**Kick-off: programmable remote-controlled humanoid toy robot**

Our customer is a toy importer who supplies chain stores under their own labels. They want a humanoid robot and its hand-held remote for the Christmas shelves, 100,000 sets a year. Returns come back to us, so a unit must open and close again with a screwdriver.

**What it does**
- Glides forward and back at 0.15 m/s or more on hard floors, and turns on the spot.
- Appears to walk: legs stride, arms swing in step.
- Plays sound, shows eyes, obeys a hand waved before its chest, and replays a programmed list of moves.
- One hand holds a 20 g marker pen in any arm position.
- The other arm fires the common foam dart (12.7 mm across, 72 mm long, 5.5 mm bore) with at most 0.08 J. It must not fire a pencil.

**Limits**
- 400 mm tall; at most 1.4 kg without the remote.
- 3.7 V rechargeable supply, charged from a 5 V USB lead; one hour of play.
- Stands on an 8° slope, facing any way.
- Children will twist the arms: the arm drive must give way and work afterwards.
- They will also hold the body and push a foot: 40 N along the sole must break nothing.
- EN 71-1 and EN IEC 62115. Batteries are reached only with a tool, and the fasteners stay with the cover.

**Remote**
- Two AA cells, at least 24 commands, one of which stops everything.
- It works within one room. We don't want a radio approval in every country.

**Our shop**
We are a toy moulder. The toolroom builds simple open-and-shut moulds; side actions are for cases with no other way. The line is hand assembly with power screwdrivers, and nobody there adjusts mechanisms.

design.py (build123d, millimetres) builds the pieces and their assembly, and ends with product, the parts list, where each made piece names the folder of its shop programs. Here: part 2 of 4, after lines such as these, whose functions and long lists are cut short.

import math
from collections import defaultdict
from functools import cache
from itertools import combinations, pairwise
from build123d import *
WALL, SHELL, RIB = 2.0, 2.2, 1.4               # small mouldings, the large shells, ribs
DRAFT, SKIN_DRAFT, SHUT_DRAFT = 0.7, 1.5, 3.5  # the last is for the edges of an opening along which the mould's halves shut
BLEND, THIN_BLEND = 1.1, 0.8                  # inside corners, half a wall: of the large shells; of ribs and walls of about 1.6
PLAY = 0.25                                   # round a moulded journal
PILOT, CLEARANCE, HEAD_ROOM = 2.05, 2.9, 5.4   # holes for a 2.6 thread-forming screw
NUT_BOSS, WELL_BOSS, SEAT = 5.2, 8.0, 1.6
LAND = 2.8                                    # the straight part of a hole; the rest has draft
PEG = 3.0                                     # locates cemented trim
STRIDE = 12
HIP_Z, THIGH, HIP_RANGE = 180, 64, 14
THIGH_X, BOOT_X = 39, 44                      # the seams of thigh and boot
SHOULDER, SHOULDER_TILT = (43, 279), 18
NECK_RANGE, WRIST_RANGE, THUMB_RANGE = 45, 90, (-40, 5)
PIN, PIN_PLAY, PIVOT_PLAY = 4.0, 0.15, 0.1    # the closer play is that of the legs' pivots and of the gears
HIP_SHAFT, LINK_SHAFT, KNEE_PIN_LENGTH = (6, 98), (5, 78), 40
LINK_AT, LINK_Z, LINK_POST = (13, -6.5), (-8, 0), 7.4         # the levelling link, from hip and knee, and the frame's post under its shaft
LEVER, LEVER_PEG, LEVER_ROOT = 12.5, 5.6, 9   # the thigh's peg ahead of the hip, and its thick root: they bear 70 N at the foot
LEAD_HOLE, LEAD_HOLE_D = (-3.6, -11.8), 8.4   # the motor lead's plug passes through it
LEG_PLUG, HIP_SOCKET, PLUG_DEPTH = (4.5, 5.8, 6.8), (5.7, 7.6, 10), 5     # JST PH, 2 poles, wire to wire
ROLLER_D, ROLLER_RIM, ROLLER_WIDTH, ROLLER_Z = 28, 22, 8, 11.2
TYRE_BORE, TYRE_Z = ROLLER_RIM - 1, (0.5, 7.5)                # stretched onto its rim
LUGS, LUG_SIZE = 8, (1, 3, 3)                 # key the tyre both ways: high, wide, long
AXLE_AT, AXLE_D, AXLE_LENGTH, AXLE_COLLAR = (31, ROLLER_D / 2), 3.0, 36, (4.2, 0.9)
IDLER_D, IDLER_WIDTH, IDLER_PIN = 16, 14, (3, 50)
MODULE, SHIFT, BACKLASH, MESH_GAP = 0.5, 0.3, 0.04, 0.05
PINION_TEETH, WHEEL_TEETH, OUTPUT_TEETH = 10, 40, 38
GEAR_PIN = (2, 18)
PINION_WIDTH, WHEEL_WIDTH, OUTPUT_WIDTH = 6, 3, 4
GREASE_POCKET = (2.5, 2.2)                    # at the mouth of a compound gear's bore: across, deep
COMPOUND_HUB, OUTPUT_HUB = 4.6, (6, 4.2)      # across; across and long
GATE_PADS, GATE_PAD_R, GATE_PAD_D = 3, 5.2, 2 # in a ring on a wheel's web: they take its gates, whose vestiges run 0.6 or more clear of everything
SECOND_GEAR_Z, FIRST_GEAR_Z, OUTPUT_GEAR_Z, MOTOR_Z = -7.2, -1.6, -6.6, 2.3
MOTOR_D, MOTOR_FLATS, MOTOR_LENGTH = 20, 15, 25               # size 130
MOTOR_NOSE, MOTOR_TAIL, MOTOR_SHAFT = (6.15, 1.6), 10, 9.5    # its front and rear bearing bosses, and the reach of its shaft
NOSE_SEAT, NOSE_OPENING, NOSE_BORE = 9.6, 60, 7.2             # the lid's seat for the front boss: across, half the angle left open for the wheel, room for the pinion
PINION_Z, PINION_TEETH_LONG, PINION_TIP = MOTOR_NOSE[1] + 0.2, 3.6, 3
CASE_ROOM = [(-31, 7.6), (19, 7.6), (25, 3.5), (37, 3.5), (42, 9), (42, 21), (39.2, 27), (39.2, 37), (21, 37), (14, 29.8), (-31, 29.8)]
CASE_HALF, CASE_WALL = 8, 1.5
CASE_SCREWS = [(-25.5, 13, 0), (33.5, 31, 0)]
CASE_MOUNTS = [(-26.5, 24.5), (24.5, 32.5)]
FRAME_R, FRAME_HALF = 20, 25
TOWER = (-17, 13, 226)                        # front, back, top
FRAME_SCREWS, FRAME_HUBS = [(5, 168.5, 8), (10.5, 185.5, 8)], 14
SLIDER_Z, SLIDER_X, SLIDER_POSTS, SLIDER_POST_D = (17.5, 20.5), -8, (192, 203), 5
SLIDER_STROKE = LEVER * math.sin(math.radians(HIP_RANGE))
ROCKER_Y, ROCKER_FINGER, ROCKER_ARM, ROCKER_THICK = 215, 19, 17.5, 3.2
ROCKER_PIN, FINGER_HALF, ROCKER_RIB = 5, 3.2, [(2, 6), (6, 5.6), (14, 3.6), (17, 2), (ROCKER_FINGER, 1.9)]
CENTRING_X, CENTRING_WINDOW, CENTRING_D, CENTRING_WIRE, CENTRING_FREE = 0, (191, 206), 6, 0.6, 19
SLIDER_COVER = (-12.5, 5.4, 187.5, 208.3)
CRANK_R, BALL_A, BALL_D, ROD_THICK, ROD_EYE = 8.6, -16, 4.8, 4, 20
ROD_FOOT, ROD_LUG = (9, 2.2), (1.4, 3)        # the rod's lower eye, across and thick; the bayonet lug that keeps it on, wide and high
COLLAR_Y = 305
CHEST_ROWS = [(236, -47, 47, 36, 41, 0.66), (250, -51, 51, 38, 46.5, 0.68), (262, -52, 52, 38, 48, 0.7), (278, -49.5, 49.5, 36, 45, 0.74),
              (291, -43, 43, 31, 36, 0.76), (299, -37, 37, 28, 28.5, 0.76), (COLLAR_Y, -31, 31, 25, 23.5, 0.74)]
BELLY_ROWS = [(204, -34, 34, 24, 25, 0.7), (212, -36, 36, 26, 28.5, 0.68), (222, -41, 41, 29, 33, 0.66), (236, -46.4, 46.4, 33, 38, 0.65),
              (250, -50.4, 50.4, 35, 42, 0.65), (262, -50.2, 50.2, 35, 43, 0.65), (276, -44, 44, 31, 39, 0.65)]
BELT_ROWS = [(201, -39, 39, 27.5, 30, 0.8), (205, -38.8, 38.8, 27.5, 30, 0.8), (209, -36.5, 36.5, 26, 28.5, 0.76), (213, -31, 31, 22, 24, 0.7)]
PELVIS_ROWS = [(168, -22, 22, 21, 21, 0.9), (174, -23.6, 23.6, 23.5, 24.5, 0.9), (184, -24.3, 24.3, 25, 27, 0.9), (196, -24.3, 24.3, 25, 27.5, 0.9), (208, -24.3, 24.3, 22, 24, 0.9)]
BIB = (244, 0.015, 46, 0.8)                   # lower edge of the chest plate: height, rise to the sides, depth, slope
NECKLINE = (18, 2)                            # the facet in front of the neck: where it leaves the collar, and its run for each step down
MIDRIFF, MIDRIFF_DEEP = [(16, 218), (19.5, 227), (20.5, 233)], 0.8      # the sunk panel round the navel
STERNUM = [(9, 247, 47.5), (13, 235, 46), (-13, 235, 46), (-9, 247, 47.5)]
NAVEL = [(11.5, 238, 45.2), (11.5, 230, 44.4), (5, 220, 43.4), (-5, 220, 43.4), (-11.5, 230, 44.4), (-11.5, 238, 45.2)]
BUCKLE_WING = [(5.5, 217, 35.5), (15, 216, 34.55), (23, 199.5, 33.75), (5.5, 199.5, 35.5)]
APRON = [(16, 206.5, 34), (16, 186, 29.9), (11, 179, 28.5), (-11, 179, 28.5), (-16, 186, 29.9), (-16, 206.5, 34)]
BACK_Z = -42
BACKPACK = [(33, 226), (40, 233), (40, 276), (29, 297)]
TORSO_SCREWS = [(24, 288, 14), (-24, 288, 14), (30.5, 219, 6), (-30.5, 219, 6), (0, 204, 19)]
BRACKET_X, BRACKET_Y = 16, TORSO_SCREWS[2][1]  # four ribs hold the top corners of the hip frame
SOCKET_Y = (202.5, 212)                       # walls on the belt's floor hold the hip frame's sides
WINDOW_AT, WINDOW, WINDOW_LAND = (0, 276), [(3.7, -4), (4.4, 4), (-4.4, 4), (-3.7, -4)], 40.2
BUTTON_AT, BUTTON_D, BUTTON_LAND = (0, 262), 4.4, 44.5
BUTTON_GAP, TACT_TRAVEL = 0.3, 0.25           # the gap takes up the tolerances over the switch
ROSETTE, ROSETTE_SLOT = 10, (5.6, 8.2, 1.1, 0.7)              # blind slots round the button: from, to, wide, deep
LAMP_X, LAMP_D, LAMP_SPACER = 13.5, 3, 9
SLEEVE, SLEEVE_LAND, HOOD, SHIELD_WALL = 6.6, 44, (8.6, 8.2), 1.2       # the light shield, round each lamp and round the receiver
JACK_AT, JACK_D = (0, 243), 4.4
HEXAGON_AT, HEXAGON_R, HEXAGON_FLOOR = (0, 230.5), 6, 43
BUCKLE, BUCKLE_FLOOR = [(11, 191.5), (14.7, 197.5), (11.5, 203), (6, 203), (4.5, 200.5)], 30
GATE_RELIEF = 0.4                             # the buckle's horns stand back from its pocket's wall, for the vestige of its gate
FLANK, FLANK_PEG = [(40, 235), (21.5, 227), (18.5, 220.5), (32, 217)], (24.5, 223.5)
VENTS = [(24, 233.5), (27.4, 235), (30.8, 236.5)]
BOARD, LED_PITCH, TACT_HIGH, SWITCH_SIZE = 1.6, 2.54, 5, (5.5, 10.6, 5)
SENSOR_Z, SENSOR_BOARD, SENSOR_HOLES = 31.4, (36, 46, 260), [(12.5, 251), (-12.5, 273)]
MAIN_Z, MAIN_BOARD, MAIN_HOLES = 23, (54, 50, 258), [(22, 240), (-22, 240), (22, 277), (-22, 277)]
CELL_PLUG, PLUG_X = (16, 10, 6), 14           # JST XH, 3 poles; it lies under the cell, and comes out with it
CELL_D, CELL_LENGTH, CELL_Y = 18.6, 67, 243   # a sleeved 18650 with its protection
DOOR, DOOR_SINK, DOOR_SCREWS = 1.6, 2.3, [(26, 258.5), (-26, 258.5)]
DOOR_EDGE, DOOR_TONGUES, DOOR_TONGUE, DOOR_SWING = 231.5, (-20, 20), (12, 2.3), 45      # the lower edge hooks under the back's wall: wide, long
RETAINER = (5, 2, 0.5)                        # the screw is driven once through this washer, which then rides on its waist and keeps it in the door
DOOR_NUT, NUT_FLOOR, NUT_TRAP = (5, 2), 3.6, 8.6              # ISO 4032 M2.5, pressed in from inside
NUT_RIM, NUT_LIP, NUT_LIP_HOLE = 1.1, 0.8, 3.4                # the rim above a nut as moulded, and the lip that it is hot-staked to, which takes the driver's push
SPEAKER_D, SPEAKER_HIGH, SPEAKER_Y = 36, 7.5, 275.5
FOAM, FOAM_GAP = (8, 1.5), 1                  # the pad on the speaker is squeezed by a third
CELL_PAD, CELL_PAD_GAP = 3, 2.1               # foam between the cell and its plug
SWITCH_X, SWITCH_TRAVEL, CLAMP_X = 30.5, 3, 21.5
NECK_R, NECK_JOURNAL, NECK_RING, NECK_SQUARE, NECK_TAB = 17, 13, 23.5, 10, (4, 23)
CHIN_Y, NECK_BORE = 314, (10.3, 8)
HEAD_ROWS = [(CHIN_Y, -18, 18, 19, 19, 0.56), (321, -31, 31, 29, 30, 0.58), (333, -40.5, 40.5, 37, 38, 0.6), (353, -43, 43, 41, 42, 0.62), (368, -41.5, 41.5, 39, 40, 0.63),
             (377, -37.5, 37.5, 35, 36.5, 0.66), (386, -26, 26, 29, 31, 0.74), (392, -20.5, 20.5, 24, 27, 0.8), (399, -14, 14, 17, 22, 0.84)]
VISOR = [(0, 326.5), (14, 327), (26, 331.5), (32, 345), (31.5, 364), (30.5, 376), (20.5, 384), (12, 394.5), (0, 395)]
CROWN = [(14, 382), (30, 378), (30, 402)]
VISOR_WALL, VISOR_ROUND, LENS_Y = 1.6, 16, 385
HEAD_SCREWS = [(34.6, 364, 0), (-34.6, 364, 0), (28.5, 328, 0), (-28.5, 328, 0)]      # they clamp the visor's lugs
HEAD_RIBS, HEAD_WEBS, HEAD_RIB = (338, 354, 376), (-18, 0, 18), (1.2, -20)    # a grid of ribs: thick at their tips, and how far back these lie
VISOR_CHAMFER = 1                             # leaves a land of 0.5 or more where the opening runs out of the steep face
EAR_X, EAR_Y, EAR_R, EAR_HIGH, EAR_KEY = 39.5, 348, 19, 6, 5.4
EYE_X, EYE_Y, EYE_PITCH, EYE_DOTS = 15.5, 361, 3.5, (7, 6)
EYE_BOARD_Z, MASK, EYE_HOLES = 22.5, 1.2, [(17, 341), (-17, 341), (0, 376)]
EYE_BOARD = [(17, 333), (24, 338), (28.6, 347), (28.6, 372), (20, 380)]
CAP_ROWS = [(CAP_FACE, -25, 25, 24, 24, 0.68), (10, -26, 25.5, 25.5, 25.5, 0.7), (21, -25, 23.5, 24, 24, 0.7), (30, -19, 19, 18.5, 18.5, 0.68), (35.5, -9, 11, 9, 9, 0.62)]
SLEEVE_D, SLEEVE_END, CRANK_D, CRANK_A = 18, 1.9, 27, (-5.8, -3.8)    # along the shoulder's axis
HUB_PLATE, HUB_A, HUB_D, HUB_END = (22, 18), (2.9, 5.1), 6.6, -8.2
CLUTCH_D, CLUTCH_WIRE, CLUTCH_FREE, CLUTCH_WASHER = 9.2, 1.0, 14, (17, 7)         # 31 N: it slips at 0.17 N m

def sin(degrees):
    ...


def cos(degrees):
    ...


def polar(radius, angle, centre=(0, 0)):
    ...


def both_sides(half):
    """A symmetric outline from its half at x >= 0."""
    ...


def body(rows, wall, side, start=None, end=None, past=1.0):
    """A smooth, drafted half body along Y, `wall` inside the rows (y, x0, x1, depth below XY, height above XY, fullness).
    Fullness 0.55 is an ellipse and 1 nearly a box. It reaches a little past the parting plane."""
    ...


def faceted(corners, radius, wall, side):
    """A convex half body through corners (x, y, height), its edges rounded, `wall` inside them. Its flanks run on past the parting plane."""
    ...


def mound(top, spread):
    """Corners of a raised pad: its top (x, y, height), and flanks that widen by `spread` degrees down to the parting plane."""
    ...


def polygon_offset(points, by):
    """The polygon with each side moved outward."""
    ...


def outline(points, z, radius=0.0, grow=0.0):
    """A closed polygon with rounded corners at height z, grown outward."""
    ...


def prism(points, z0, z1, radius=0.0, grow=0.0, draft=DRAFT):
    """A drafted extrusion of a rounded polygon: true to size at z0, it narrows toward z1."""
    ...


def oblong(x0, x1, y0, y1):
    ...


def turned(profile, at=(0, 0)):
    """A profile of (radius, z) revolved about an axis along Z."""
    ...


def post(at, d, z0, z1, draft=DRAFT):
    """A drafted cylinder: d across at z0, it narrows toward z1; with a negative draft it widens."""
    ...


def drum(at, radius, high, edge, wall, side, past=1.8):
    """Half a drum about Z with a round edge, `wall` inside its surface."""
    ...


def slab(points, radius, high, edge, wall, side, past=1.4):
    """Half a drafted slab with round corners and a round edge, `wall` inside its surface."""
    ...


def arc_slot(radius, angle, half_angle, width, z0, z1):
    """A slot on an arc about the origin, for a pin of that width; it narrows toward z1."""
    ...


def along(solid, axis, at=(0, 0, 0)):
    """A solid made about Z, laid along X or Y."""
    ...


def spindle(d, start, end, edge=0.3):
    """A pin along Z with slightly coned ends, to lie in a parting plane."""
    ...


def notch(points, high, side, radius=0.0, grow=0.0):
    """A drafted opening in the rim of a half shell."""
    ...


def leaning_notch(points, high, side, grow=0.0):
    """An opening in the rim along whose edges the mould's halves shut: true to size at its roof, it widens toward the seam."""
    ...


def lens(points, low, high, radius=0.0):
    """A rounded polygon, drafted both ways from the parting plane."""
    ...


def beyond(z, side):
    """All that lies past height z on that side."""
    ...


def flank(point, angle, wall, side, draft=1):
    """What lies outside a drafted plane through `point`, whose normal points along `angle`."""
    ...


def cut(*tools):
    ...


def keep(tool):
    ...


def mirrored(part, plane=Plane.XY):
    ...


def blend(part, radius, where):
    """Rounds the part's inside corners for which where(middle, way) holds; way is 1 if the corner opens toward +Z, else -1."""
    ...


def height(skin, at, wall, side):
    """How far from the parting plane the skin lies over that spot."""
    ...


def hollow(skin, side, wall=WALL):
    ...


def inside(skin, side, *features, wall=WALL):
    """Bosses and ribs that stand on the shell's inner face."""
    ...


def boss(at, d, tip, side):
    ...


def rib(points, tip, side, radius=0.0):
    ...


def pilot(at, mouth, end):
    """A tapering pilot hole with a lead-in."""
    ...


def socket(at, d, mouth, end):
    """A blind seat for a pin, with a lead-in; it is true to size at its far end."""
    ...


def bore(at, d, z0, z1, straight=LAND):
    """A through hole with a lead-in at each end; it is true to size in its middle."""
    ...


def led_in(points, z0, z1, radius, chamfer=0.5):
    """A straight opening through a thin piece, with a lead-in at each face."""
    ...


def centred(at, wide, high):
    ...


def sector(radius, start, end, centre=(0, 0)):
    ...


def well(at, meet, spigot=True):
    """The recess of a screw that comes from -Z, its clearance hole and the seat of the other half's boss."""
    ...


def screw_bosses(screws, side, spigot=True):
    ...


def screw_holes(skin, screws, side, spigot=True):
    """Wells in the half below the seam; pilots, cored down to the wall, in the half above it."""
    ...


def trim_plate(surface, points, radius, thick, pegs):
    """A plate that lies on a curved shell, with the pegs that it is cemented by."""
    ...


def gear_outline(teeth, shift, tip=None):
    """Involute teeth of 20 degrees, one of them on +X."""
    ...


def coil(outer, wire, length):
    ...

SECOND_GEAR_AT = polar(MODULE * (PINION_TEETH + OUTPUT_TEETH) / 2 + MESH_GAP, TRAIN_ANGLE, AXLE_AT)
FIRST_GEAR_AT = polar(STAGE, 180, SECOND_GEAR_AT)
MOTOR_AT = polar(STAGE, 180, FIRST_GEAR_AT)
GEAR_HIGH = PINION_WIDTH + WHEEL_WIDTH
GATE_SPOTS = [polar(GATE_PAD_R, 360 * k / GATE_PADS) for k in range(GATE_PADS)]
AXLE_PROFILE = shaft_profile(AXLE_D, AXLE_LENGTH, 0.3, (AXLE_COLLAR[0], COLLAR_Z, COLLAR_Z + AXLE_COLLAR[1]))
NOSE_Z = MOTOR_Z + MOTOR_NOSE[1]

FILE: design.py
def motor_pocket(wall):
    """The motor's cradle, with a channel for its leads."""
    x, y, a, b = *MOTOR_AT, MOTOR_FLATS / 2 + 0.15, MOTOR_D / 2 + 0.15
    half = [(a, 6.9), (3, b), (-3, b), (-a, 6.9), (-a, 3.2), (-a - 4, 3.2)]
    points = [(x + u, y + v) for u, v in (*half, *((u, -v) for u, v in reversed(half)))]
    return prism(points, MOTOR_Z - MOTOR_LENGTH - 0.1 - 0.7 * wall, -CASE_HALF + 0.5, THIN_BLEND, wall, -DRAFT)


@cache
def case_skin(wall, side):
    with BuildPart() as skin:
        add(prism(CASE_ROOM, -side, side * (CASE_HALF + CASE_WALL - wall), 2.5, CASE_WALL - wall))
        fillet(skin.faces().sort_by(Axis.Z)[-(side > 0)].edges(), THIN_BLEND + CASE_WALL - wall)
    return skin.part


def pinion_room(grow=0.0):
    return post(MOTOR_AT, NOSE_BORE + 2 * grow, NOSE_Z - grow, CASE_HALF + CASE_WALL + 1, -SHUT_DRAFT)


def nose_seat():
    """Goes on over the pinion and holds the motor by its front boss, as the cradle does by its rear one."""
    with BuildPart() as seat:
        add(post(MOTOR_AT, NOSE_SEAT, MOTOR_Z + 0.1, CASE_HALF + 0.5, -SHUT_DRAFT))
        cut(bore(MOTOR_AT, MOTOR_NOSE[0] + 0.05, MOTOR_Z + 0.1, NOSE_Z + 0.4), prism(sector(NOSE_SEAT, -NOSE_OPENING, NOSE_OPENING, MOTOR_AT), MOTOR_Z, CASE_HALF + 1, grow=0.08))
    return seat.part


def case_half(side):
    floor, face = side * CASE_HALF, side * (CASE_HALF + CASE_WALL)
    gears = {SECOND_GEAR_AT: SECOND_GEAR_Z, FIRST_GEAR_AT: FIRST_GEAR_Z}
    with BuildPart() as half:
        add(case_skin(0, side))
        cut(beyond(0, -side))
        if side < 0:
            add(motor_pocket(CASE_WALL))
        cut(case_skin(CASE_WALL, side))
        if side < 0:
            cut(motor_pocket(0), post(MOTOR_AT, MOTOR_TAIL + 0.1, -20, -30, 0))
        else:
            add(nose_seat())
            cut(pinion_room())
        add([post(s[:2], NUT_BOSS, 0, floor + 0.5, -DRAFT) if side > 0 else post(s[:2], WELL_BOSS, 1.2, floor - 0.5, -DRAFT) for s in CASE_SCREWS])
        add([post(at, 5.4, floor - 2 * side, floor + 0.5 * side) for at in CASE_MOUNTS] + [post(AXLE_AT, 6.4, face - 0.5 * side, side * (ROLLER_Z - 0.25))])
        for at, z in gears.items():
            thrust = z - 0.2 if side < 0 else z + GEAR_HIGH + 0.2
            add([post(at, 3.9, thrust, floor + 0.5 * side, -DRAFT), post(at, 5, face - 0.5 * side, face + 0.9 * side)])
            cut(socket(at, GEAR_PIN[0] + 0.05, thrust, side * (GEAR_PIN[1] / 2 + 0.2)))
        cut(*(pilot(s, 0, floor + 0.3) if side > 0 else well(s, 0) for s in CASE_SCREWS), bore(AXLE_AT, AXLE_D + PIN_PLAY, floor, side * (ROLLER_Z - 0.25)),
            *(bore(at, PEG + 0.1, face, floor - 2 * side) for at in CASE_MOUNTS),
            prism(oblong(MOTOR_AT[0] - 11.5, MOTOR_AT[0] - 8, 27, 35), -side, 1.5 * side))
    return half.part


def make_gearbox_case():
    return case_half(-1)


def make_gearbox_lid():
    return case_half(1)


def hub_bore(d, mouth, end):
    """A straight bore with a lead-in at its mouth."""
    way = math.copysign(1, end - mouth)
    return turned([(0, mouth - 0.05 * way), (d / 2 + 0.35, mouth - 0.05 * way), (d / 2, mouth + 0.3 * way), (d / 2, end), (0, end)])


def make_pinion():
    """Pressed on until the shaft meets the end of its bore."""
    deep = MOTOR_SHAFT - PINION_Z
    with BuildPart() as pinion:
        extrude(gear_outline(PINION_TEETH, SHIFT, PINION_TIP), amount=PINION_TEETH_LONG)
        add(post((0, 0), 4, PINION_TEETH_LONG - 0.5, deep + 1.2))
        cut(hub_bore(1.95, 0, deep))          # the motor's knurl, 2.15 over its crests, bites into this; it is drawn as a plain 2
    return pinion.part


def make_compound_gear():
    with BuildPart() as gear:
        extrude(gear_outline(PINION_TEETH, SHIFT), amount=PINION_WIDTH)
        extrude(gear_outline(WHEEL_TEETH, -SHIFT).translate((0, 0, PINION_WIDTH)), amount=WHEEL_WIDTH)
        cut(turned([(2, GEAR_HIGH + 0.3), (2, GEAR_HIGH - 1.2), (7.9, GEAR_HIGH - 1.2), (8, GEAR_HIGH + 0.3)]))
        add([post((0, 0), COMPOUND_HUB, PINION_WIDTH + 1, GEAR_HIGH), *(post(at, GATE_PAD_D, PINION_WIDTH + 1, GEAR_HIGH) for at in GATE_SPOTS)])
        cut(hub_bore(GEAR_PIN[0] + PIVOT_PLAY, 0, GEAR_HIGH), post((0, 0), GREASE_POCKET[0], 0, GREASE_POCKET[1], 2))
    return gear.part


def make_output_gear():
    """Pressed on until its hub meets the axle's collar."""
    (hub, long), thrust = OUTPUT_HUB, -CASE_HALF + 0.2 - OUTPUT_GEAR_Z
    with BuildPart() as gear:
        extrude(gear_outline(OUTPUT_TEETH, -SHIFT), amount=OUTPUT_WIDTH)
        cut(turned([(2.5, long), (2.5, 2), (7.2, 2), (7.3, long)]))
        add([post((0, 0), 6, 1, thrust), post((0, 0), hub, 1.5, long), *(post(at, GATE_PAD_D, 1.5, long) for at in GATE_SPOTS)])
        cut(hub_bore(AXLE_D - 0.05, long, thrust))
    return gear.part


def make_axle():
    """Knurled for the gear and the rollers."""
    with BuildPart() as axle:
        add(turned(AXLE_PROFILE))
    return axle.part


def rim_lugs(grow=0.0):
    (high, wide, long), r = LUG_SIZE, ROLLER_RIM / 2
    lug = lens(polygon_offset(oblong(r - 1.2, r + high, -wide / 2, wide / 2), grow), -long / 2 - grow, long / 2 + grow).translate((0, 0, ROLLER_WIDTH / 2))
    return [lug.rotate(Axis.Z, 360 * k / LUGS) for k in range(LUGS)]


def make_roller():
    """Pressed on until the axle meets the end of its bore."""
    r, w = ROLLER_RIM / 2, ROLLER_WIDTH
    with BuildPart() as roller:
        with BuildSketch(Plane.XZ):
            Polygon((0, 0), (r - 0.35, 0), (r - 0.05, 0.3), (r, w / 2), (r - 0.05, w - 0.3), (r - 0.35, w), (r - 1.6, w), (r - 1.7, 1.8), (3.3, 1.8), (3.2, w), (0, w), align=None)
        revolve()
        add(rim_lugs())
        cut(hub_bore(AXLE_D - 0.05, 0, AXLE_LENGTH / 2 - ROLLER_Z))
    return roller.part


def make_tyre():
    r, (a, b), bore_r, middle = ROLLER_D / 2, TYRE_Z, TYRE_BORE / 2, ROLLER_WIDTH / 2
    with BuildPart() as tyre:
        with BuildSketch(Plane.XZ):
            Polygon((bore_r, middle), (bore_r + 0.05, a), (r - 0.6, a), (r - 0.04, a + 0.8), (r, middle), (r - 0.04, b - 0.8), (r - 0.6, b), (bore_r + 0.05, b), align=None)
        revolve()
        cut(*rim_lugs(0.02))
    return tyre.part


def make_idler():
    r, w = IDLER_D / 2, IDLER_WIDTH / 2
    half = [(r - 0.15, w - 0.5), (r - 0.6, w), (r - 1.8, w), (r - 1.95, 1), (3.25, 1), (3.1, w), (0, w)]
    with BuildPart() as idler:
        with BuildSketch(Plane.XZ):
            Polygon((r, 0), *half, *((x, -z) for x, z in reversed(half)), align=None)
        revolve()
        cut(bore((0, 0), IDLER_PIN[0] + PIN_PLAY, w, -w))
    return idler.part


# ---------------------------------------------------------------- hip frame, whose barrel shows between the thighs
HIP = (0, HIP_Z)
HIP_LINK_AT = (LINK_AT[0], HIP_Z + LINK_AT[1])
SLIDER_LIFT = LEVER * sin(STRIDE)
ROCKER_TILT, ROCKER_RANGE = (math.degrees(math.asin(lift / ROCKER_FINGER)) for lift in (SLIDER_LIFT, SLIDER_STROKE))
BALL_AT = polar(BALL_A, SHOULDER_TILT, SHOULDER)                      # with the crank in the middle
ROD_LENGTH = math.dist(BALL_AT, (ROCKER_ARM, ROCKER_Y))
CENTRING_LENGTH = CENTRING_WINDOW[1] - CENTRING_WINDOW[0] - SLIDER_LIFT
SLIDER_MIDDLE, COVER_Z = sum(SLIDER_Z) / 2, SLIDER_Z[0] - 0.2
SOCKET_AT, SOCKET_Z = (LEAD_HOLE[0], HIP_Z + LEAD_HOLE[1]), FRAME_HALF - WALL - HIP_SOCKET[2]


@cache
def frame_skin(wall, side):
    with BuildPart() as skin:
        add(drum(HIP, FRAME_R + 0.3, FRAME_HALF, 2.5, wall, side))
        add(slab(oblong(TOWER[0] - 0.2, TOWER[1] + 0.2, HIP_Z, TOWER[2] + 1), 3, FRAME_HALF - 0.4, 0, wall, side))
        cut(flank((0, TOWER[2]), 90, wall, side, SHUT_DRAFT))
    return skin.part


def spring_window(wide):
    return oblong(CENTRING_X - wide / 2, CENTRING_X + wide / 2, *CENTRING_WINDOW)


def socket_pocket(side):
    """The hip socket is pressed in from outside, down to a ledge."""
    levels = ((SOCKET_Z, -0.02), (SOCKET_Z + LAND, -0.02), (FRAME_HALF - 0.5, 0.1), (FRAME_HALF + 0.1, 0.7))
    return Solid.make_loft([outline(centred(SOCKET_AT, *HIP_SOCKET[:2]), side * z, grow=wider) for z, wider in levels], ruled=True)


@cache
def frame_half(side):
    (front, back, top), (x, y) = TOWER, SOCKET_AT
    posts, hubs, slide_face, link_face = [(SLIDER_X, at) for at in SLIDER_POSTS], side * FRAME_HUBS, side * (SLIDER_Z[1] + 0.1), side * (THIGH_X + LINK_Z[0] - 0.2)
    window, (wide, high) = spring_window(CENTRING_D + 0.2), (size / 2 + RIB for size in HIP_SOCKET[:2])
    with BuildPart() as half:
        hollow(frame_skin, side)
        inside(frame_skin, side, *screw_bosses(FRAME_SCREWS, side), boss(HIP, HIP_SHAFT[0] + 3.8, hubs, side), boss(HIP_LINK_AT, LINK_SHAFT[0] + 3.4, hubs, side),
               *(boss(at, SLIDER_POST_D - 0.1, side * COVER_Z, side) for at in posts), *(boss(at, 7.6, slide_face, side) for at in posts),
               rib(polygon_offset(window, RIB), slide_face + 0.05 * side, side), rib(oblong(x - wide, x + wide, HIP_Z - FRAME_R - 1, y + high), side * (SOCKET_Z - RIB), side),
               rib(oblong(x, FRAME_SCREWS[0][0], y - 2.2, y + 2.8), side * SOCKET_Z, side))
        add(post(HIP_LINK_AT, LINK_POST + 0.05, side * (FRAME_HALF - 1.9), link_face))
        cut(*screw_holes(frame_skin, FRAME_SCREWS, side), *(pilot(at, side * COVER_Z, side * 30) for at in posts),
            bore(HIP, HIP_SHAFT[0] + 0.05, side * FRAME_HALF, hubs), bore(HIP_LINK_AT, LINK_SHAFT[0] + 0.05, link_face, hubs),
            prism(window, slide_face - 0.1 * side, side * (SLIDER_MIDDLE + CENTRING_D / 2 + 0.15), draft=0),
            socket_pocket(side), prism(centred(SOCKET_AT, *LEG_PLUG[:2]), side * (SOCKET_Z - RIB - 0.5), side * (SOCKET_Z + 0.5), grow=0.15, draft=0),
            arc_slot(LEVER, 180, HIP_RANGE + 1, LEVER_ROOT + 0.5, 21 * side, 27 * side).translate(HIP))
        cut(prism(oblong(front + 2.6, back - 1.9, top - 4, top + 2), -side, side * (FRAME_HALF - 1.5)),
            along(post((0, 0), ROCKER_PIN + PIN_PLAY, -20, 20, 0), "X", (0, ROCKER_Y, 0)), along(post((0, 0), 9.2, -20, 20, 0), "X", (0, TORSO_SCREWS[-1][1], 0)))
    return half.part


def make_hip_frame_left():
    return frame_half(1)


def make_hip_frame_right():
    return frame_half(-1)


def make_slider():
    """Lifted by the thigh's peg; it lifts one end of the rocker. Flat, so it serves both sides."""
    x, y, thick, (low, high) = SLIDER_X, HIP_Z, SLIDER_Z[1] - SLIDER_Z[0], CENTRING_WINDOW
    eye, half, wing, top = (0.2 - LEVER, y), FINGER_HALF + 2.4, SLIDER_COVER[1], ROCKER_Y + ROCKER_PIN / 2 + 3
    with BuildPart() as slider:
        with BuildSketch() as shape:
            Polygon((eye[0] - 3, y + 2), (eye[0] + 4.7, y + 0.5), (x + half, low - 2.5), (wing, low - 2.5), (wing, high + 2.5), (x + half, high + 2.5), (x + half, top), (x - half, top), (x - half, y + 8), align=None)
            fillet([corner for corner in shape.vertices() if corner.Y > y + 3], 1.5)
            with Locations(eye):
                Circle(LEVER_PEG / 2 + 2)
            with Locations((x, sum(SLIDER_POSTS) / 2)):
                SlotCenterToCenter(SLIDER_POSTS[1] - SLIDER_POSTS[0] + 2 * SLIDER_STROKE - 0.15, SLIDER_POST_D + 0.2, rotation=90, mode=Mode.SUBTRACT)
        extrude(amount=thick, dir=(0, 0, 1))
        cut(led_in(centred(eye, LEVER_PEG + 0.7, LEVER_PEG + PIVOT_PLAY), 0, thick, 2.6), led_in(centred((x, ROCKER_Y), 2 * FINGER_HALF + 0.5, ROCKER_PIN + PIN_PLAY), 0, thick, 0.4),
            prism(spring_window(CENTRING_D + 0.3), -1, thick + 1, draft=0))
    return slider.part


def make_slider_cover():
    """Holds down the slider and shuts in its spring, whose ends bear in its window as they do in the frame's. Flat, so it serves both sides."""
    with BuildPart() as cover:
        add(prism(oblong(*SLIDER_COVER), 0, SEAT, 1.5, draft=0))
        cut(prism(spring_window(CENTRING_D - 0.9), -1, SEAT + 1, draft=0), *(post((SLIDER_X, y), CLEARANCE, -1, SEAT + 1, 0) for y in SLIDER_POSTS))
    return cover.part


def make_rocker():
    """X across the robot, Y backward, Z up."""
    front, back, (wide, high) = TOWER[0] + WALL + 0.3, TOWER[1] - WALL - 0.3, ROD_LUG
    rod, lug = (CRANK_R + s * (ROD_FOOT[1] / 2 + 0.15) for s in (-1, 1))
    near, far, depth = SLIDER_X - FINGER_HALF, SLIDER_X + FINGER_HALF, ROCKER_RIB[0][1]
    plate = both_sides([(5, front), (5, near + 0.4), (ROCKER_FINGER, near + 0.4), (ROCKER_FINGER, far - 0.4), (SLIDER_Z[0] - 1, far - 0.4),
                        (SLIDER_Z[0] - 1, -0.5), (ROCKER_ARM + 1, -0.5), (ROCKER_ARM + 1, rod), (5, rod), (5, back)])
    with BuildPart() as rocker:
        with BuildSketch(Plane.XZ):
            Polygon(*both_sides([*((x, -z) for x, z in ROCKER_RIB), *reversed(ROCKER_RIB)]), align=None)
        extrude(amount=20, both=True)
        keep(Compound([lens(oblong(-20, 20, y, y + WALL), -depth - 1, depth + 1) for y in (near + 0.1, far - WALL - 0.1)]))
        add([lens(plate, -ROCKER_THICK / 2, ROCKER_THICK / 2), lens(oblong(-1.2, 1.2, front + 0.05, far - 1), 1 - depth, depth - 1), along(spindle(ROCKER_PIN, TOWER[0], TOWER[1]), "Y")])
        for s in (1, -1):
            add([along(spindle(ROCKER_PIN, near, far), "Y", (s * ROCKER_FINGER, 0, 0)), along(spindle(PIN, 0, back + 0.15), "Y", (s * ROCKER_ARM, 0, 0)),
                 prism(oblong(s * ROCKER_ARM - wide / 2, s * ROCKER_ARM + wide / 2, lug, back + 0.05), 1, high)])
    return rocker.part


def make_push_rod():
    """From the rocker's pin, over whose lug it is turned, up to the crank's ball, which lies in the open eye; the eye is longer than the rod can sway."""
    mouth = 90 - math.degrees(math.atan2(BALL_AT[1] - ROCKER_Y, BALL_AT[0] - ROCKER_ARM)) + SHOULDER_TILT
    (foot, thin), (wide, high) = ROD_FOOT, ROD_LUG
    with BuildPart() as rod:
        add([lens(oblong(-1.9, 1.9, foot / 2 + 0.5, ROD_LENGTH), -ROD_THICK / 2, ROD_THICK / 2), lens(oblong(-2.4, 2.4, 0, foot), 0.05 - thin / 2, thin / 2 - 0.05)])
        add([post(at, d, 0, s * thick / 2) for at, d, thick in (((0, 0), foot, thin), ((0, ROD_LENGTH), 9.4, ROD_EYE)) for s in (1, -1)])
        cut(post((0, 0), PIN + PIN_PLAY, -3, 3, 0), prism(oblong(-high, 0, -wide / 2, wide / 2), -3, 3, grow=0.15, draft=0), bore((0, ROD_LENGTH), BALL_D + PIN_PLAY, -ROD_EYE / 2, ROD_EYE / 2),
            *(prism([(0, -1.6), (6, -2.2), (6, 2.2), (0, 1.6)], 0, s * ROD_EYE, draft=-DRAFT).rotate(Axis.Z, mouth).translate((0, ROD_LENGTH)) for s in (1, -1)))
    return rod.part


def make_centring_spring():
    return coil(CENTRING_D, CENTRING_WIRE, CENTRING_LENGTH)


# ---------------------------------------------------------------- torso
SENSOR_SCREWS = [(x, y, SENSOR_Z + BOARD) for x, y in SENSOR_HOLES]
MAIN_SCREWS = [(x, y, MAIN_Z + BOARD) for x, y in MAIN_HOLES]
CLAMP_Z = BACK_Z + SHELL + SPEAKER_HIGH + FOAM_GAP
CELL_Z = BACK_Z + DOOR + 0.2 + CELL_D / 2
BAY_FLOOR = CELL_Z + CELL_D / 2 + 0.2
CELL_BAY = oblong(-CELL_LENGTH / 2 - 0.6, CELL_LENGTH / 2 + 0.6, CELL_Y - CELL_D / 2 - 0.4, CELL_Y + CELL_D / 2 + 0.4)
DOOR_OUTLINE = both_sides([(35.5, DOOR_EDGE), (35.5, 255), (31.2, 255), (31.2, 263.7), (20.8, 263.7), (20.8, 255)])
DOOR_SEAT = DOOR + DOOR_SINK                  # where a door's sunk cup meets its boss
NUT_Z = DOOR_SEAT + NUT_FLOOR                 # from a door's outer face; the screw draws back into the floor under its nut

PLUG_ROOM, PLUG_FLOOR = oblong(-5.5, 31, CELL_Y - CELL_PLUG[1] / 2 - 0.8, CELL_Y + CELL_PLUG[1] / 2 + 0.8), CELL_Z + CELL_D / 2 + CELL_PAD_GAP + CELL_PLUG[2]
LAMPS = [(s * LAMP_X, BUTTON_AT[1]) for s in (1, -1)]
SHIELD_TOP = WINDOW_LAND - 1.25               # under the window's flange
HEXAGON = [polar(HEXAGON_R, a, HEXAGON_AT) for a in range(0, 360, 60)]
BUCKLE_PEGS = [(-7, 196.5), (7, 196.5)]
NECK_STOP = polar(NECK_TAB[0], NECK_RANGE + 90, polar(NECK_TAB[1], NECK_RANGE))      # the tab's corner at the end of its range


def at_shoulders(solid):
    left = solid.rotate(Axis.Z, SHOULDER_TILT).translate(SHOULDER)
    return [left, left.mirror(Plane.YZ)]


def bib(wall, side):
    """All above the chest plate's curved and bevelled lower edge."""
    low, rise, depth, slope = BIB
    y, bow, z = low + 1.5 * wall - slope * (depth + 5), rise * 60 ** 2, -5 * side
    a, b = Vector(-60, y + bow, z), Vector(60, y + bow, z)
    rim = [Edge.make_bezier(a, (0, y - bow, z), b), *Wire.make_polygon([b, b + (0, 90), a + (0, 90), a], close=False).edges()]
    return Solid.extrude(Face(Wire(rim)), Vector(0, slope, side) * 65)


def tongue(x, low, high):
    return oblong(x - DOOR_TONGUE[0] / 2, x + DOOR_TONGUE[0] / 2, low, high)


@cache
def chest_body(wall, side):
    return body(CHEST_ROWS, wall, side)


@cache
def belly_body(wall, side):
    return body(BELLY_ROWS, wall, side, past=1.3)


@cache
def torso_skin(wall, side):
    with BuildPart() as skin:
        add(chest_body(wall, side))
        keep(bib(wall, side))
        add(belly_body(wall, side))
        if side > 0:
            cut(prism(both_sides(MIDRIFF), 20, 45, 1.5, wall, -3) - belly_body(wall + MIDRIFF_DEEP, side))
            cut(Solid.make_box(120, 60, 20).moved(Location(Plane((0, COLLAR_Y, NECKLINE[0]), (1, 0, 0), (0, NECKLINE[1], 1))) * Pos(-60, -30, -wall)))
        add(body(BELT_ROWS, wall, side, past=1.9))
        cut(flank(SHOULDER, SHOULDER_TILT, wall, side), flank((-SHOULDER[0], SHOULDER[1]), 180 - SHOULDER_TILT, wall, side))
        add(body(PELVIS_ROWS, wall, side, past=1.6))
        if side > 0:
            pads = ((STERNUM, 14), (NAVEL, 12), (APRON, 3), (BUCKLE_WING, 2.5), ([(-x, y, z) for x, y, z in BUCKLE_WING], 2.5))
            add([faceted(mound(top, spread), 0, wall, side) & beyond(14, 1) for top, spread in pads])
            cut(prism(HEXAGON, HEXAGON_FLOOR - wall, 50, 0, wall + 0.15, -DRAFT), prism(both_sides(BUCKLE), BUCKLE_FLOOR - wall, 45, 1, wall + 0.15, -DRAFT))
        else:
            add(faceted(mound([(x, y, -BACK_Z) for x, y in both_sides(BACKPACK)], 2), 3.5, wall, side) & beyond(-12, -1))
            if wall in (0, SHELL):
                fillet(skin.edges(Select.NEW), BLEND + wall)
            cut(prism(DOOR_OUTLINE, BACK_Z + DOOR + wall, BACK_Z - 1, 1.5, 0.8 * wall + 0.2, -DRAFT), prism(CELL_BAY, BACK_Z - 2, BAY_FLOOR + 0.8 * wall, 1, 0.75 * wall),
                prism(PLUG_ROOM, CELL_Z, PLUG_FLOOR + 0.8 * wall, 1.5, 0.75 * wall),
                *(prism(tongue(x, DOOR_EDGE + 0.4, DOOR_EDGE + 4), BACK_Z + 1, BACK_Z + DOOR_SEAT + 1.2 + 0.8 * wall, 0, 0.5 + 0.7 * wall, 3) for x in DOOR_TONGUES))
    return skin.part


def chest_corner(at, way):
    """Inside: the floors of belt and apron. Outside: the waist, and the feet of navel and sternum."""
    x, y = abs(at.X), at.Y
    if way < 0:
        return x > FRAME_HALF and abs(y - BELT_ROWS[0][0] - SHELL) < 1 or abs(y - APRON[2][1] - SHELL) < 0.5
    waist, navel, sternum = BELT_ROWS[2][0] < y < BELT_ROWS[-1][0], NAVEL[2][1] < y < NAVEL[1][1] + 1.5, STERNUM[1][1] < y - 1 < STERNUM[0][1]
    return waist and x > FRAME_HALF or x < MIDRIFF[0][0] and (navel and x > HEXAGON_R or sternum)


def bay_corner(at, way):
    """The floors of the cell's bay and of the plug's room, and the root of that room."""
    floors = (BAY_FLOOR, PLUG_FLOOR) if way < 0 else (BAY_FLOOR + 0.8 * SHELL,)
    return any(abs(at.Z - z) < 0.1 for z in floors) and abs(at.X) < CELL_LENGTH / 2 + 1 and abs(at.Y - CELL_Y) < CELL_D / 2 + 1


def torso_half(side, *features):
    """The shell with its bearings for neck and shoulders, and its seat for the hip frame."""
    outer, inner = CRANK_A[1] + 0.2, CRANK_A[0] - 0.2
    cradle = [(0, -12), (CRANK_D / 2 - 3.5, -12), (CRANK_D / 2 - 3.5, inner), (CRANK_D / 2 + PLAY, inner), (CRANK_D / 2 + PLAY, outer),
              ((SLEEVE_D + PLAY) / 2, outer), ((SLEEVE_D + PLAY) / 2, 1), (0, 1)]
    (x, z), belt = NECK_STOP, BELT_ROWS[0][0]
    with BuildPart() as half:
        hollow(torso_skin, side, SHELL)
        if side > 0:
            blend(half, BLEND, chest_corner)
        else:
            blend(half, BLEND, lambda at, way: belt - 1 < at.Y < BELT_ROWS[-1][0])
            blend(half, THIN_BLEND, bay_corner)
        cut(along(post((0, 0), 2 * FRAME_R + 0.8, -27, 27, 0), "X", (0, HIP_Z, 0)))
        inside(torso_skin, side, *(rib(oblong(s * (FRAME_HALF - 0.3), s * (FRAME_HALF + 1.8), *SOCKET_Y), 0, side) for s in (1, -1)))
        cut(notch(oblong(-FRAME_HALF - 0.1, FRAME_HALF + 0.1, HIP_Z, SOCKET_Y[1] + 1), abs(TOWER[side < 0]) + 0.4, side),
            leaning_notch(oblong(-FRAME_HALF, FRAME_HALF, belt - 1, belt + 0.7), abs(TOWER[side < 0]) + 0.4, side))
        inside(torso_skin, side, *screw_bosses(TORSO_SCREWS, side), *features, rib(oblong(-16, 16, COLLAR_Y - 3.1, COLLAR_Y + 1), 0, side),
               *(rib(oblong(s * (x - 1.5), s * (x + 1.5), COLLAR_Y - 6.8, COLLAR_Y), z * side, side) for s in (1, -1)),
               *(r for v in (11.4, -11.4) for r in at_shoulders(rib(oblong(-7.5, 0, v - 0.6, v + 0.6), 0, side))),
               *(rib(oblong(s * BRACKET_X, s * 45, BRACKET_Y - RIB / 2, BRACKET_Y + RIB / 2), 8 if side > 0 else 0, side) for s in (1, -1)))
        cut(notch(oblong(0.1 - FRAME_HALF, FRAME_HALF - 0.1, BRACKET_Y - 2, BRACKET_Y + 2), abs(TOWER[side < 0]) - 0.1, side))
        cut(*screw_holes(torso_skin, TORSO_SCREWS, side), *at_shoulders(along(turned(cradle), "X")),
            along(post((0, 0), 2 * NECK_JOURNAL + 0.3, COLLAR_Y - 5, COLLAR_Y + 1, 0), "Y"))
    return half.part


def make_chest():
    x, y = WINDOW_AT
    window = [(x + u, y + v) for u, v in WINDOW]
    with BuildPart() as chest:
        add(torso_half(1, *screw_bosses(SENSOR_SCREWS + MAIN_SCREWS, 1), boss(BUTTON_AT, BUTTON_D + 3.2, BUTTON_LAND, 1),
                       rib(polygon_offset(window, RIB + 0.1), WINDOW_LAND, 1), *(boss(at, SLEEVE, SLEEVE_LAND, 1) for at in LAMPS)))
        holes = [*screw_holes(torso_skin, SENSOR_SCREWS + MAIN_SCREWS, 1), prism(window, WINDOW_LAND - 1, 50, 0.8, 0.1), post(JACK_AT, JACK_D, 42, 50, 0),
                 *(post(at, PEG + 0.1, 20, 45, 0) for at in (HEXAGON_AT, *BUCKLE_PEGS, FLANK_PEG, (-FLANK_PEG[0], FLANK_PEG[1])))]
        for u, d in ((0, BUTTON_D), (LAMP_X, LAMP_D), (-LAMP_X, LAMP_D)):
            at, r = (u, BUTTON_AT[1]), d / 2 + 0.15
            top = height(torso_skin, at, 0, 1)
            holes.append(turned([(0, 43), (r, 43), (r, top - 0.9), (r + 1.3, top - 0.9), (r + 3, top + 0.8), (0, top + 0.8)], at))
        start, end, wide, deep = ROSETTE_SLOT
        for angle in range(90, 450, 360 // ROSETTE):
            floor = height(chest_body, polar(end, angle, BUTTON_AT), 0, 1) - deep / 2
            holes.append(prism(oblong(start, end, -wide / 2, wide / 2), floor, floor + 3, 0.5, draft=-3).rotate(Axis.Z, angle).translate(BUTTON_AT))
        cut(*holes, *(prism([(s * (u + a), v + b) for a, b in ((0.4, -2), (2.1, -2), (-0.4, 2), (-2.1, 2))], 20, 45, grow=0.1) for u, v in VENTS for s in (1, -1)))
    return chest.part


def door_bosses(screws, face, staked):
    """Each stands on the door's recess, and holds a nut."""
    top = NUT_Z + DOOR_NUT[1] + (NUT_LIP if staked else NUT_RIM)
    return [post(at, d, face + high, face + 1, -DRAFT) for at in screws for d, high in ((NUT_TRAP, top), (WELL_BOSS + 3.8, DOOR_SEAT + SEAT))]


def door_seats(screws, face, staked):
    """Room for a door's cups and retaining washers, the screws' holes, and the nuts' pockets: moulded open with a lead-in, and staked shut round the screw's tip."""
    corner, floor = (DOOR_NUT[0] - 0.05) / 2 / cos(30), face + NUT_Z
    hexagon, top = [polar(corner, a) for a in range(30, 390, 60)], floor + DOOR_NUT[1]
    if staked:
        pocket = prism(hexagon, floor, top, draft=0).fuse(post((0, 0), NUT_LIP_HOLE, floor, top + NUT_RIM, 0))
    else:
        pocket = Solid.make_loft([outline(hexagon, z, grow=grow) for z, grow in ((floor, 0), (top + NUT_RIM - 0.5, 0), (top + NUT_RIM + 0.1, 0.4))], ruled=True)
    seat, recess = face + DOOR_SEAT, face + DOOR_SEAT + RETAINER[2] + 0.1
    return [tool for at in screws for tool in (post(at, WELL_BOSS + 0.8, seat, face, -DRAFT), post(at, RETAINER[0] + 0.3, recess, seat - 0.1, -DRAFT),
                                               bore(at, CLEARANCE, recess, floor), pocket.translate(at))]


def flush_door(points, screws, *ribs):
    """Its outer face is at z = 0, and its screws' heads are sunk in cups."""
    with BuildPart() as door:
        add([prism(points, DOOR, 0, 1.5), *(post(at, WELL_BOSS, DOOR - 0.1, DOOR_SEAT) for at in screws), *ribs])
        cut(*(tool for at in screws for tool in (post(at, HEAD_ROOM, DOOR_SINK, -1, -DRAFT), post(at, CLEARANCE, 1, DOOR_SEAT + 1, 0))))
    return door.part


def make_back(staked=True):
    """Holds the cell, the speaker and the switch.."""
    floor, speaker = BACK_Z + SHELL, (0, SPEAKER_Y)
    clamps = [(s * CLAMP_X, SPEAKER_Y) for s in (1, -1)]
    with BuildPart() as back:
        add(torso_half(-1, *(boss(at, NUT_BOSS, CLAMP_Z, -1) for at in clamps), *door_bosses(DOOR_SCREWS, BACK_Z, staked),
                       boss(speaker, SPEAKER_D + 2.8, floor + 2.5, -1), rib(oblong(SWITCH_X - 4.1, SWITCH_X + 4.1, SPEAKER_Y - 6.7, SPEAKER_Y + 6.7), floor + 3, -1)))
        cut(post(speaker, SPEAKER_D + 0.2, floor + 0.02, floor + 2.6, -DRAFT), *(pilot(at, CLAMP_Z, floor + 0.3) for at in clamps),
            *door_seats(DOOR_SCREWS, BACK_Z, staked), prism(centred((0, CELL_Y), CELL_PLUG[2], CELL_PLUG[1]), PLUG_FLOOR - 1, PLUG_FLOOR + 3, 1, 0.3, 0),
            *(prism(tongue(x, DOOR_EDGE - DOOR_TONGUE[1], DOOR_EDGE - 0.1), floor, floor + 6, 0, 0.25, -DRAFT) for x in DOOR_TONGUES),
            prism(oblong(SWITCH_X - 2.85, SWITCH_X + 2.85, SPEAKER_Y - 5.4, SPEAKER_Y + 5.4), floor + 0.02, floor + 3.1, draft=0))
        with BuildSketch(Plane.XY.offset(BACK_Z - 1)):
            for k in range(-3, 4):
                with Locations((0, SPEAKER_Y + 4 * k)):
                    SlotOverall(2 * math.sqrt(14.5 ** 2 - (4 * k) ** 2), 1.6)
            with Locations((SWITCH_X, SPEAKER_Y)):
                Rectangle(3.4, 3.4 + SWITCH_TRAVEL)
        extrude(amount=SHELL + 1.1, mode=Mode.SUBTRACT)
    return back.part


def make_sensor_window():
    with BuildPart() as window:
        add(prism(WINDOW, WINDOW_LAND - 0.5, 48, 0.8).translate(WINDOW_AT))
        keep(chest_body(0.1, 1))
        add(prism(WINDOW, WINDOW_LAND - 1.2, WINDOW_LAND, 0.8, RIB).translate(WINDOW_AT))
        cut(prism(WINDOW, WINDOW_LAND - 2, WINDOW_LAND + 2.6, 0.8, -1.2).translate(WINDOW_AT))
    return window.part


def make_button():
    r, stem = BUTTON_D / 2, SENSOR_Z + BOARD + TACT_HIGH + BUTTON_GAP - BUTTON_LAND
    with BuildPart() as button:
        with BuildSketch(Plane.XZ):
            Polygon((0, stem), (1.4, stem), (1.5, -1.1), (r + 1.2, -1.1), (r + 1.2, 0), (r, 0), (r - 0.05, 3.4), (r - 0.6, 3.9), (0, 4), align=None)
        revolve()
    return button.part


def make_hexagon():
    with BuildPart() as hexagon:
        with BuildSketch():
            RegularPolygon(HEXAGON_R, 6)
        extrude(amount=3, taper=2)
        chamfer(hexagon.faces().sort_by(Axis.Z)[-1].edges(), 1)
        add(post((0, 0), PEG, 0.5, -2.6))
    return hexagon.part


def make_buckle():
    with BuildPart() as buckle:
        add(prism(both_sides(BUCKLE), 0, 4.6, 1, draft=2))
        cut(prism(both_sides(BUCKLE), -0.5, 2.8, 0, -1.6), flank((0, max(y for _, y in BUCKLE)), 90, GATE_RELIEF, 1))
        add([post(at, PEG, 3, -2.6) for at in BUCKLE_PEGS])
    return buckle.part


@cache
def make_left_flank():
    return trim_plate(belly_body, FLANK, 1, 1.3, [FLANK_PEG])


def make_right_flank():
    return mirrored(make_left_flank(), Plane.YZ)


def make_cell_door():
    """Hooked in along its lower edge and screwed along its upper one.."""
    ribs = [prism(oblong(-30, 30, y - 0.6, y + 0.6), DOOR - 0.1, DOOR + 3) for y in (CELL_Y - 8.2, CELL_Y + 8.2)]
    roots = [prism(tongue(x, DOOR_EDGE, DOOR_EDGE + 3.2), DOOR - 0.1, DOOR_SEAT, draft=0) for x in DOOR_TONGUES]
    tongues = [prism(tongue(x, DOOR_EDGE - DOOR_TONGUE[1], DOOR_EDGE + 1), SHELL + 0.1, DOOR_SEAT, draft=0) for x in DOOR_TONGUES]
    return flush_door(DOOR_OUTLINE, DOOR_SCREWS, *ribs, *roots, *tongues)


def make_light_shield():
    """Black: it sleeves each gesture lamp from the board to the chest, and boxes the receiver in up to its window.."""
    foot, top, hood = SENSOR_Z + BOARD, SHIELD_TOP, centred(WINDOW_AT, *HOOD)
    with BuildPart() as shield:
        add(prism(hood, top, foot, 0.5, SHIELD_WALL + 0.1))
        for x, y in LAMPS:
            corner = (math.copysign(HOOD[0] / 2, x), WINDOW_AT[1] - HOOD[1] / 2)
            add([post((x, y), SLEEVE + 0.1, top, foot), post((x, y), SLEEVE + 0.1, top, SLEEVE_LAND - 0.05),
                 prism([(x, y - 1.8), (x, y + 1.8), (corner[0], corner[1] + 1.8), (corner[0], corner[1] - 1.8)], top, top - RIB)])
        cut(prism(hood, top + 0.1, foot - 0.1, 0.5, 0.1), *(bore(at, 4.4, foot, SLEEVE_LAND - 0.05) for at in LAMPS))
    return shield.part


def make_speaker_clamp():
    """Holds down the speaker and the switch.."""
    with BuildPart() as clamp:
        side = [(-CLAMP_X - 4.2, 4.2), (CLAMP_X + 4, 4.2), (CLAMP_X + 6.5, 2), (SWITCH_X + 2, 2)]
        add(prism([*side, *((x, -y) for x, y in reversed(side))], 0, 2 * SEAT))
        cut(prism(oblong(-CLAMP_X - 2.8, CLAMP_X + 2.8, -2.8, 2.8), SEAT, 3 * SEAT, 2, draft=-DRAFT))
        add(post((SWITCH_X, 0), 2.8, 0.5, SWITCH_SIZE[2] - SPEAKER_HIGH - FOAM_GAP + 0.02))
        cut(*(post((s * CLAMP_X, 0), CLEARANCE, -1, 3, 0) for s in (1, -1)))
    return clamp.part


def bare_board(points, thick, holes, radius=2):
    """holes: (x, y, diameter)."""
    with BuildPart() as board:
        with BuildSketch() as shape:
            Polygon(*points, align=None)
            fillet(shape.vertices(), radius)
            for x, y, d in holes:
                with Locations((x, y)):
                    Circle(d / 2, mode=Mode.SUBTRACT)
        extrude(amount=thick, dir=(0, 0, 1))
    return board.part


def board_outline(size):
    wide, high, _ = size
    return oblong(-wide / 2, wide / 2, -high / 2, high / 2)


def make_main_board():
    return bare_board(board_outline(MAIN_BOARD), BOARD, [(x, y - MAIN_BOARD[2], CLEARANCE) for x, y in MAIN_HOLES])


def make_sensor_board():
    y0 = SENSOR_BOARD[2]
    legs = [(s * LAMP_X, BUTTON_AT[1] + v * LED_PITCH / 2 - y0, 0.9) for s in (1, -1) for v in (1, -1)]
    return bare_board(board_outline(SENSOR_BOARD), BOARD, [(x, y - y0, CLEARANCE) for x, y in SENSOR_HOLES] + legs)


# ---------------------------------------------------------------- neck and head
EYES = [(s * EYE_X + (i - (EYE_DOTS[0] - 1) / 2) * EYE_PITCH, EYE_Y - (j - (EYE_DOTS[1] - 1) / 2) * EYE_PITCH) for s in (-1, 1) for i in range(EYE_DOTS[0]) for j in range(EYE_DOTS[1])]
EYE_SCREWS = [(x, y, EYE_BOARD_Z + BOARD + MASK) for x, y in EYE_HOLES]


def make_neck_half():
    """Two make the neck, with their seam in front. Its square turns with the head, its tabs stop it in the collar."""
    low, high, groove, (wide, narrow) = COLLAR_Y, CHIN_Y, NECK_RING / 2 + 0.1, NECK_BORE
    profile = [(wide, low - 6.7), (16, low - 6.4), (16, low - 3.7), (NECK_JOURNAL, low - 3.5), (NECK_JOURNAL, low - 2.6), (groove, low - 2.5), (groove, low - 0.7), (NECK_JOURNAL, low - 0.6),
               (NECK_JOURNAL, low + 0.1), (NECK_R, low + 0.3), (NECK_R, high - 0.4), (9.6, high), (9.6, high + 2.45), (13, high + 2.65), (13, high + 4.2), (narrow, high + 4.5),
               (narrow, high - 2), (NECK_R - WALL, high - 2.4), (NECK_R - WALL, low + 2.3), (wide, low + 2)]
    with BuildPart() as neck:
        add([prism(oblong(-NECK_SQUARE, NECK_SQUARE, high - 0.6, high + 2.9), 0, NECK_SQUARE - 0.05), prism(oblong(-NECK_TAB[0], NECK_TAB[0], low - 6.1, low - 4), NECK_TAB[1], 0, draft=-DRAFT)])
        cut(along(turned([(0, low - 7), (11, low - 7), (11, low), (8.5, high - 1), (8.5, high + 6), (0, high + 6)]), "Y"))
        add(along(turned(profile), "Y") & beyond(0, 1))
    return neck.part


@cache
def head_body(wall, side):
    return body(HEAD_ROWS, wall, side)


@cache
def head_skin(wall, side):
    return head_body(wall, side).cut(flank((EAR_X, EAR_Y), 0, wall, side), flank((-EAR_X, EAR_Y), 180, wall, side))


def head_grid():
    """Ribs that stiffen the back of the head.."""
    (thick, tip), columns = HEAD_RIB, (-60, *HEAD_WEBS, 60)
    with BuildPart() as grid:
        add(rib(oblong(-45, 45, HEAD_RIBS[0] - thick / 2, HEAD_RIBS[-1] + thick / 2), tip, -1))
        cut(*(prism(polygon_offset(oblong(*across, *up), -thick / 2), tip + 0.1, -56, 2 * THIN_BLEND) for across in pairwise(columns) for up in pairwise(HEAD_RIBS)))
    return grid.part


def head_half(side):
    screws = [(x, y, z + VISOR_WALL * (side > 0)) for x, y, z in HEAD_SCREWS]
    with BuildPart() as half:
        hollow(head_skin, side, SHELL)
        if side < 0:
            inside(head_skin, side, head_grid())
            blend(half, THIN_BLEND, lambda at, way: at.Z < HEAD_RIB[1] + 1 and HEAD_RIBS[0] - 2 < at.Y < HEAD_RIBS[-1] + 2 and abs(at.X) < EAR_X - SHELL - 1)
        inside(head_skin, side, *screw_bosses(screws, side, spigot=False))
        cut(*screw_holes(head_skin, screws, side, spigot=False), leaning_notch(oblong(-NECK_SQUARE, NECK_SQUARE, CHIN_Y - 2, CHIN_Y + 2.8), NECK_SQUARE + 0.1, side),
            *(notch(oblong(s * (EAR_X - 3), s * (EAR_X + 1), EAR_Y - EAR_KEY / 2 - 0.1, EAR_Y + EAR_KEY / 2 + 0.1), EAR_KEY / 2 + 0.1, side) for s in (1, -1)))
    return half.part


def make_face_shell():
    with BuildPart() as face:
        add(head_half(1))
        cut(prism(both_sides(VISOR), 0, 50, VISOR_ROUND, 0.15))
        chamfer(face.faces().sort_by(SortBy.AREA)[-1].inner_wires()[0].edges(), VISOR_CHAMFER)
    return face.part


def make_head_back():
    return head_half(-1)


@cache
def visor_skin(wall, side):
    """The domed visor, and above it the sunken crown."""
    with BuildPart() as skin:
        add(prism(both_sides(VISOR), -0.8, 50, VISOR_ROUND, -wall))
        keep(head_body(wall - 0.5, side))
        cut(prism(both_sides(CROWN), 5, 50, 6, wall, -3) - head_body(wall + 0.9, side))
    return skin.part


def make_visor():
    with BuildPart() as visor:
        add(visor_skin(0, 1))
        add([prism(oblong(x + math.copysign(2.6, x), x - math.copysign(8, x), y - 2.6, y + (2.6 if y > EAR_Y else 9)), 0, VISOR_WALL, 2) for x, y, _ in HEAD_SCREWS])
        cut(beyond(0, -1), *(post(s[:2], CLEARANCE, -1, 3, 0) for s in HEAD_SCREWS))
        top = height(visor_skin, (0, LENS_Y), 0, 1)
        add(turned([(0, top - 7), (4.9, top - 7), (4.6, top + 2.9), (3.4, top + 2.9), (3.1, top + 2), (0, top + 2.6)], (0, LENS_Y)))
        cut(visor_skin(VISOR_WALL, 1))
        blend(visor, THIN_BLEND, lambda at, way: way < 0 and at.Z > EYE_BOARD_Z / 2)
        inside(visor_skin, 1, *screw_bosses(EYE_SCREWS, 1), wall=VISOR_WALL)
        cut(*screw_holes(visor_skin, EYE_SCREWS, 1))
    return visor.part


def make_ear():
    with BuildPart() as ear:
        with BuildSketch(Plane.XZ):
            with BuildLine():
                rim = Polyline((EAR_R - 2.6, 0), (EAR_R, 0), (EAR_R - 0.07, 1.2))
                crown = Line((0, EAR_HIGH), (0, EAR_HIGH - 1.8))
                TangentArc(crown @ 0, rim @ 1, tangent=(1, 0))
                TangentArc(crown @ 1, rim @ 0, tangent=(1, 0))
            make_face()
        revolve()
        add(prism(oblong(-EAR_KEY / 2, EAR_KEY / 2, -EAR_KEY / 2, EAR_KEY / 2), EAR_HIGH - 1.5, -SHELL - 0.1, 1))
        cut(pilot((0, 0), -SHELL - 0.1, EAR_HIGH - 1.5), post(polar(10, 45), 2.6, EAR_HIGH - 2, EAR_HIGH + 1, -5))
    return ear.part


def make_eye_board():
    return bare_board([(x, y - EYE_Y) for x, y in both_sides(EYE_BOARD)], BOARD, [(x, y - EYE_Y, CLEARANCE) for x, y in EYE_HOLES])


def make_eye_mask():
    """A cell for each dot, so that they don't light each other."""
    wide, high = (n * EYE_PITCH / 2 + 0.4 for n in EYE_DOTS)
    with BuildPart() as mask:
        add(prism(both_sides(EYE_BOARD), 0, MASK, 2))
        add([prism(oblong(s * EYE_X - wide, s * EYE_X + wide, EYE_Y - high, EYE_Y + high), 0.5, 3, 1.5) for s in (1, -1)])
        with BuildSketch():
            with Locations(*EYES):
                Circle(1.25)
            with Locations(*EYE_HOLES):
                Circle(CLEARANCE / 2)
        extrude(amount=4, mode=Mode.SUBTRACT)
    return mask.part

# ---------------------------------------------------------------- shoulders (X outward along the axis, Y up, Z forward); the left one is drawn
STUD_A = BALL_A + 6                           # the face that takes the ball stud


def make_crank():
    """Swung by the push rod."""
    r, (a, b) = SLEEVE_D / 2, CRANK_A
    with BuildPart() as crank:
        with BuildSketch(Plane.XZ):
            Polygon((HUB_D / 2 + 0.15, SLEEVE_END), (r - 0.4, SLEEVE_END), (r - 0.07, SLEEVE_END - 0.4), (r, b), (CRANK_D / 2, b), (CRANK_D / 2, a),
                    (5.7, a), (5.6, SLEEVE_END - WALL), (HUB_D / 2 + 0.15, SLEEVE_END - WALL), align=None)
        revolve()
        add(post((CRANK_R, 0), 5.4, a + 0.5, STUD_A))
        cut(bore((CRANK_R, 0), PILOT, STUD_A, b, 5), post((CRANK_R, 0), CLEARANCE, b, SLEEVE_END + 1, -DRAFT), post((0, 0), 11.2, a - 4, a + 1, 0))
    return crank.part


def make_arm_hub():
    high, wide = HUB_PLATE
    with BuildPart() as hub:
        add(prism(oblong(-wide / 2, wide / 2, -high / 2, high / 2), HUB_A[0], HUB_A[1], 1))
        add(post((0, 0), HUB_D, HUB_A[0] + 0.5, HUB_END))
        cut(pilot((0, 0), HUB_END, HUB_A[1] - 1.5))
    return hub.part


def make_clutch_washer():
    outer, inner = CLUTCH_WASHER
    return coil(outer, (outer - inner) / 2, HUB_A[0] - SLEEVE_END)


def make_clutch_spring():
    return coil(CLUTCH_D, CLUTCH_WIRE, SLEEVE_END - WALL - HUB_END)


@cache
def cap_skin(wall, side):
    return body(CAP_ROWS, wall, side).rotate(Axis.Z, -90)
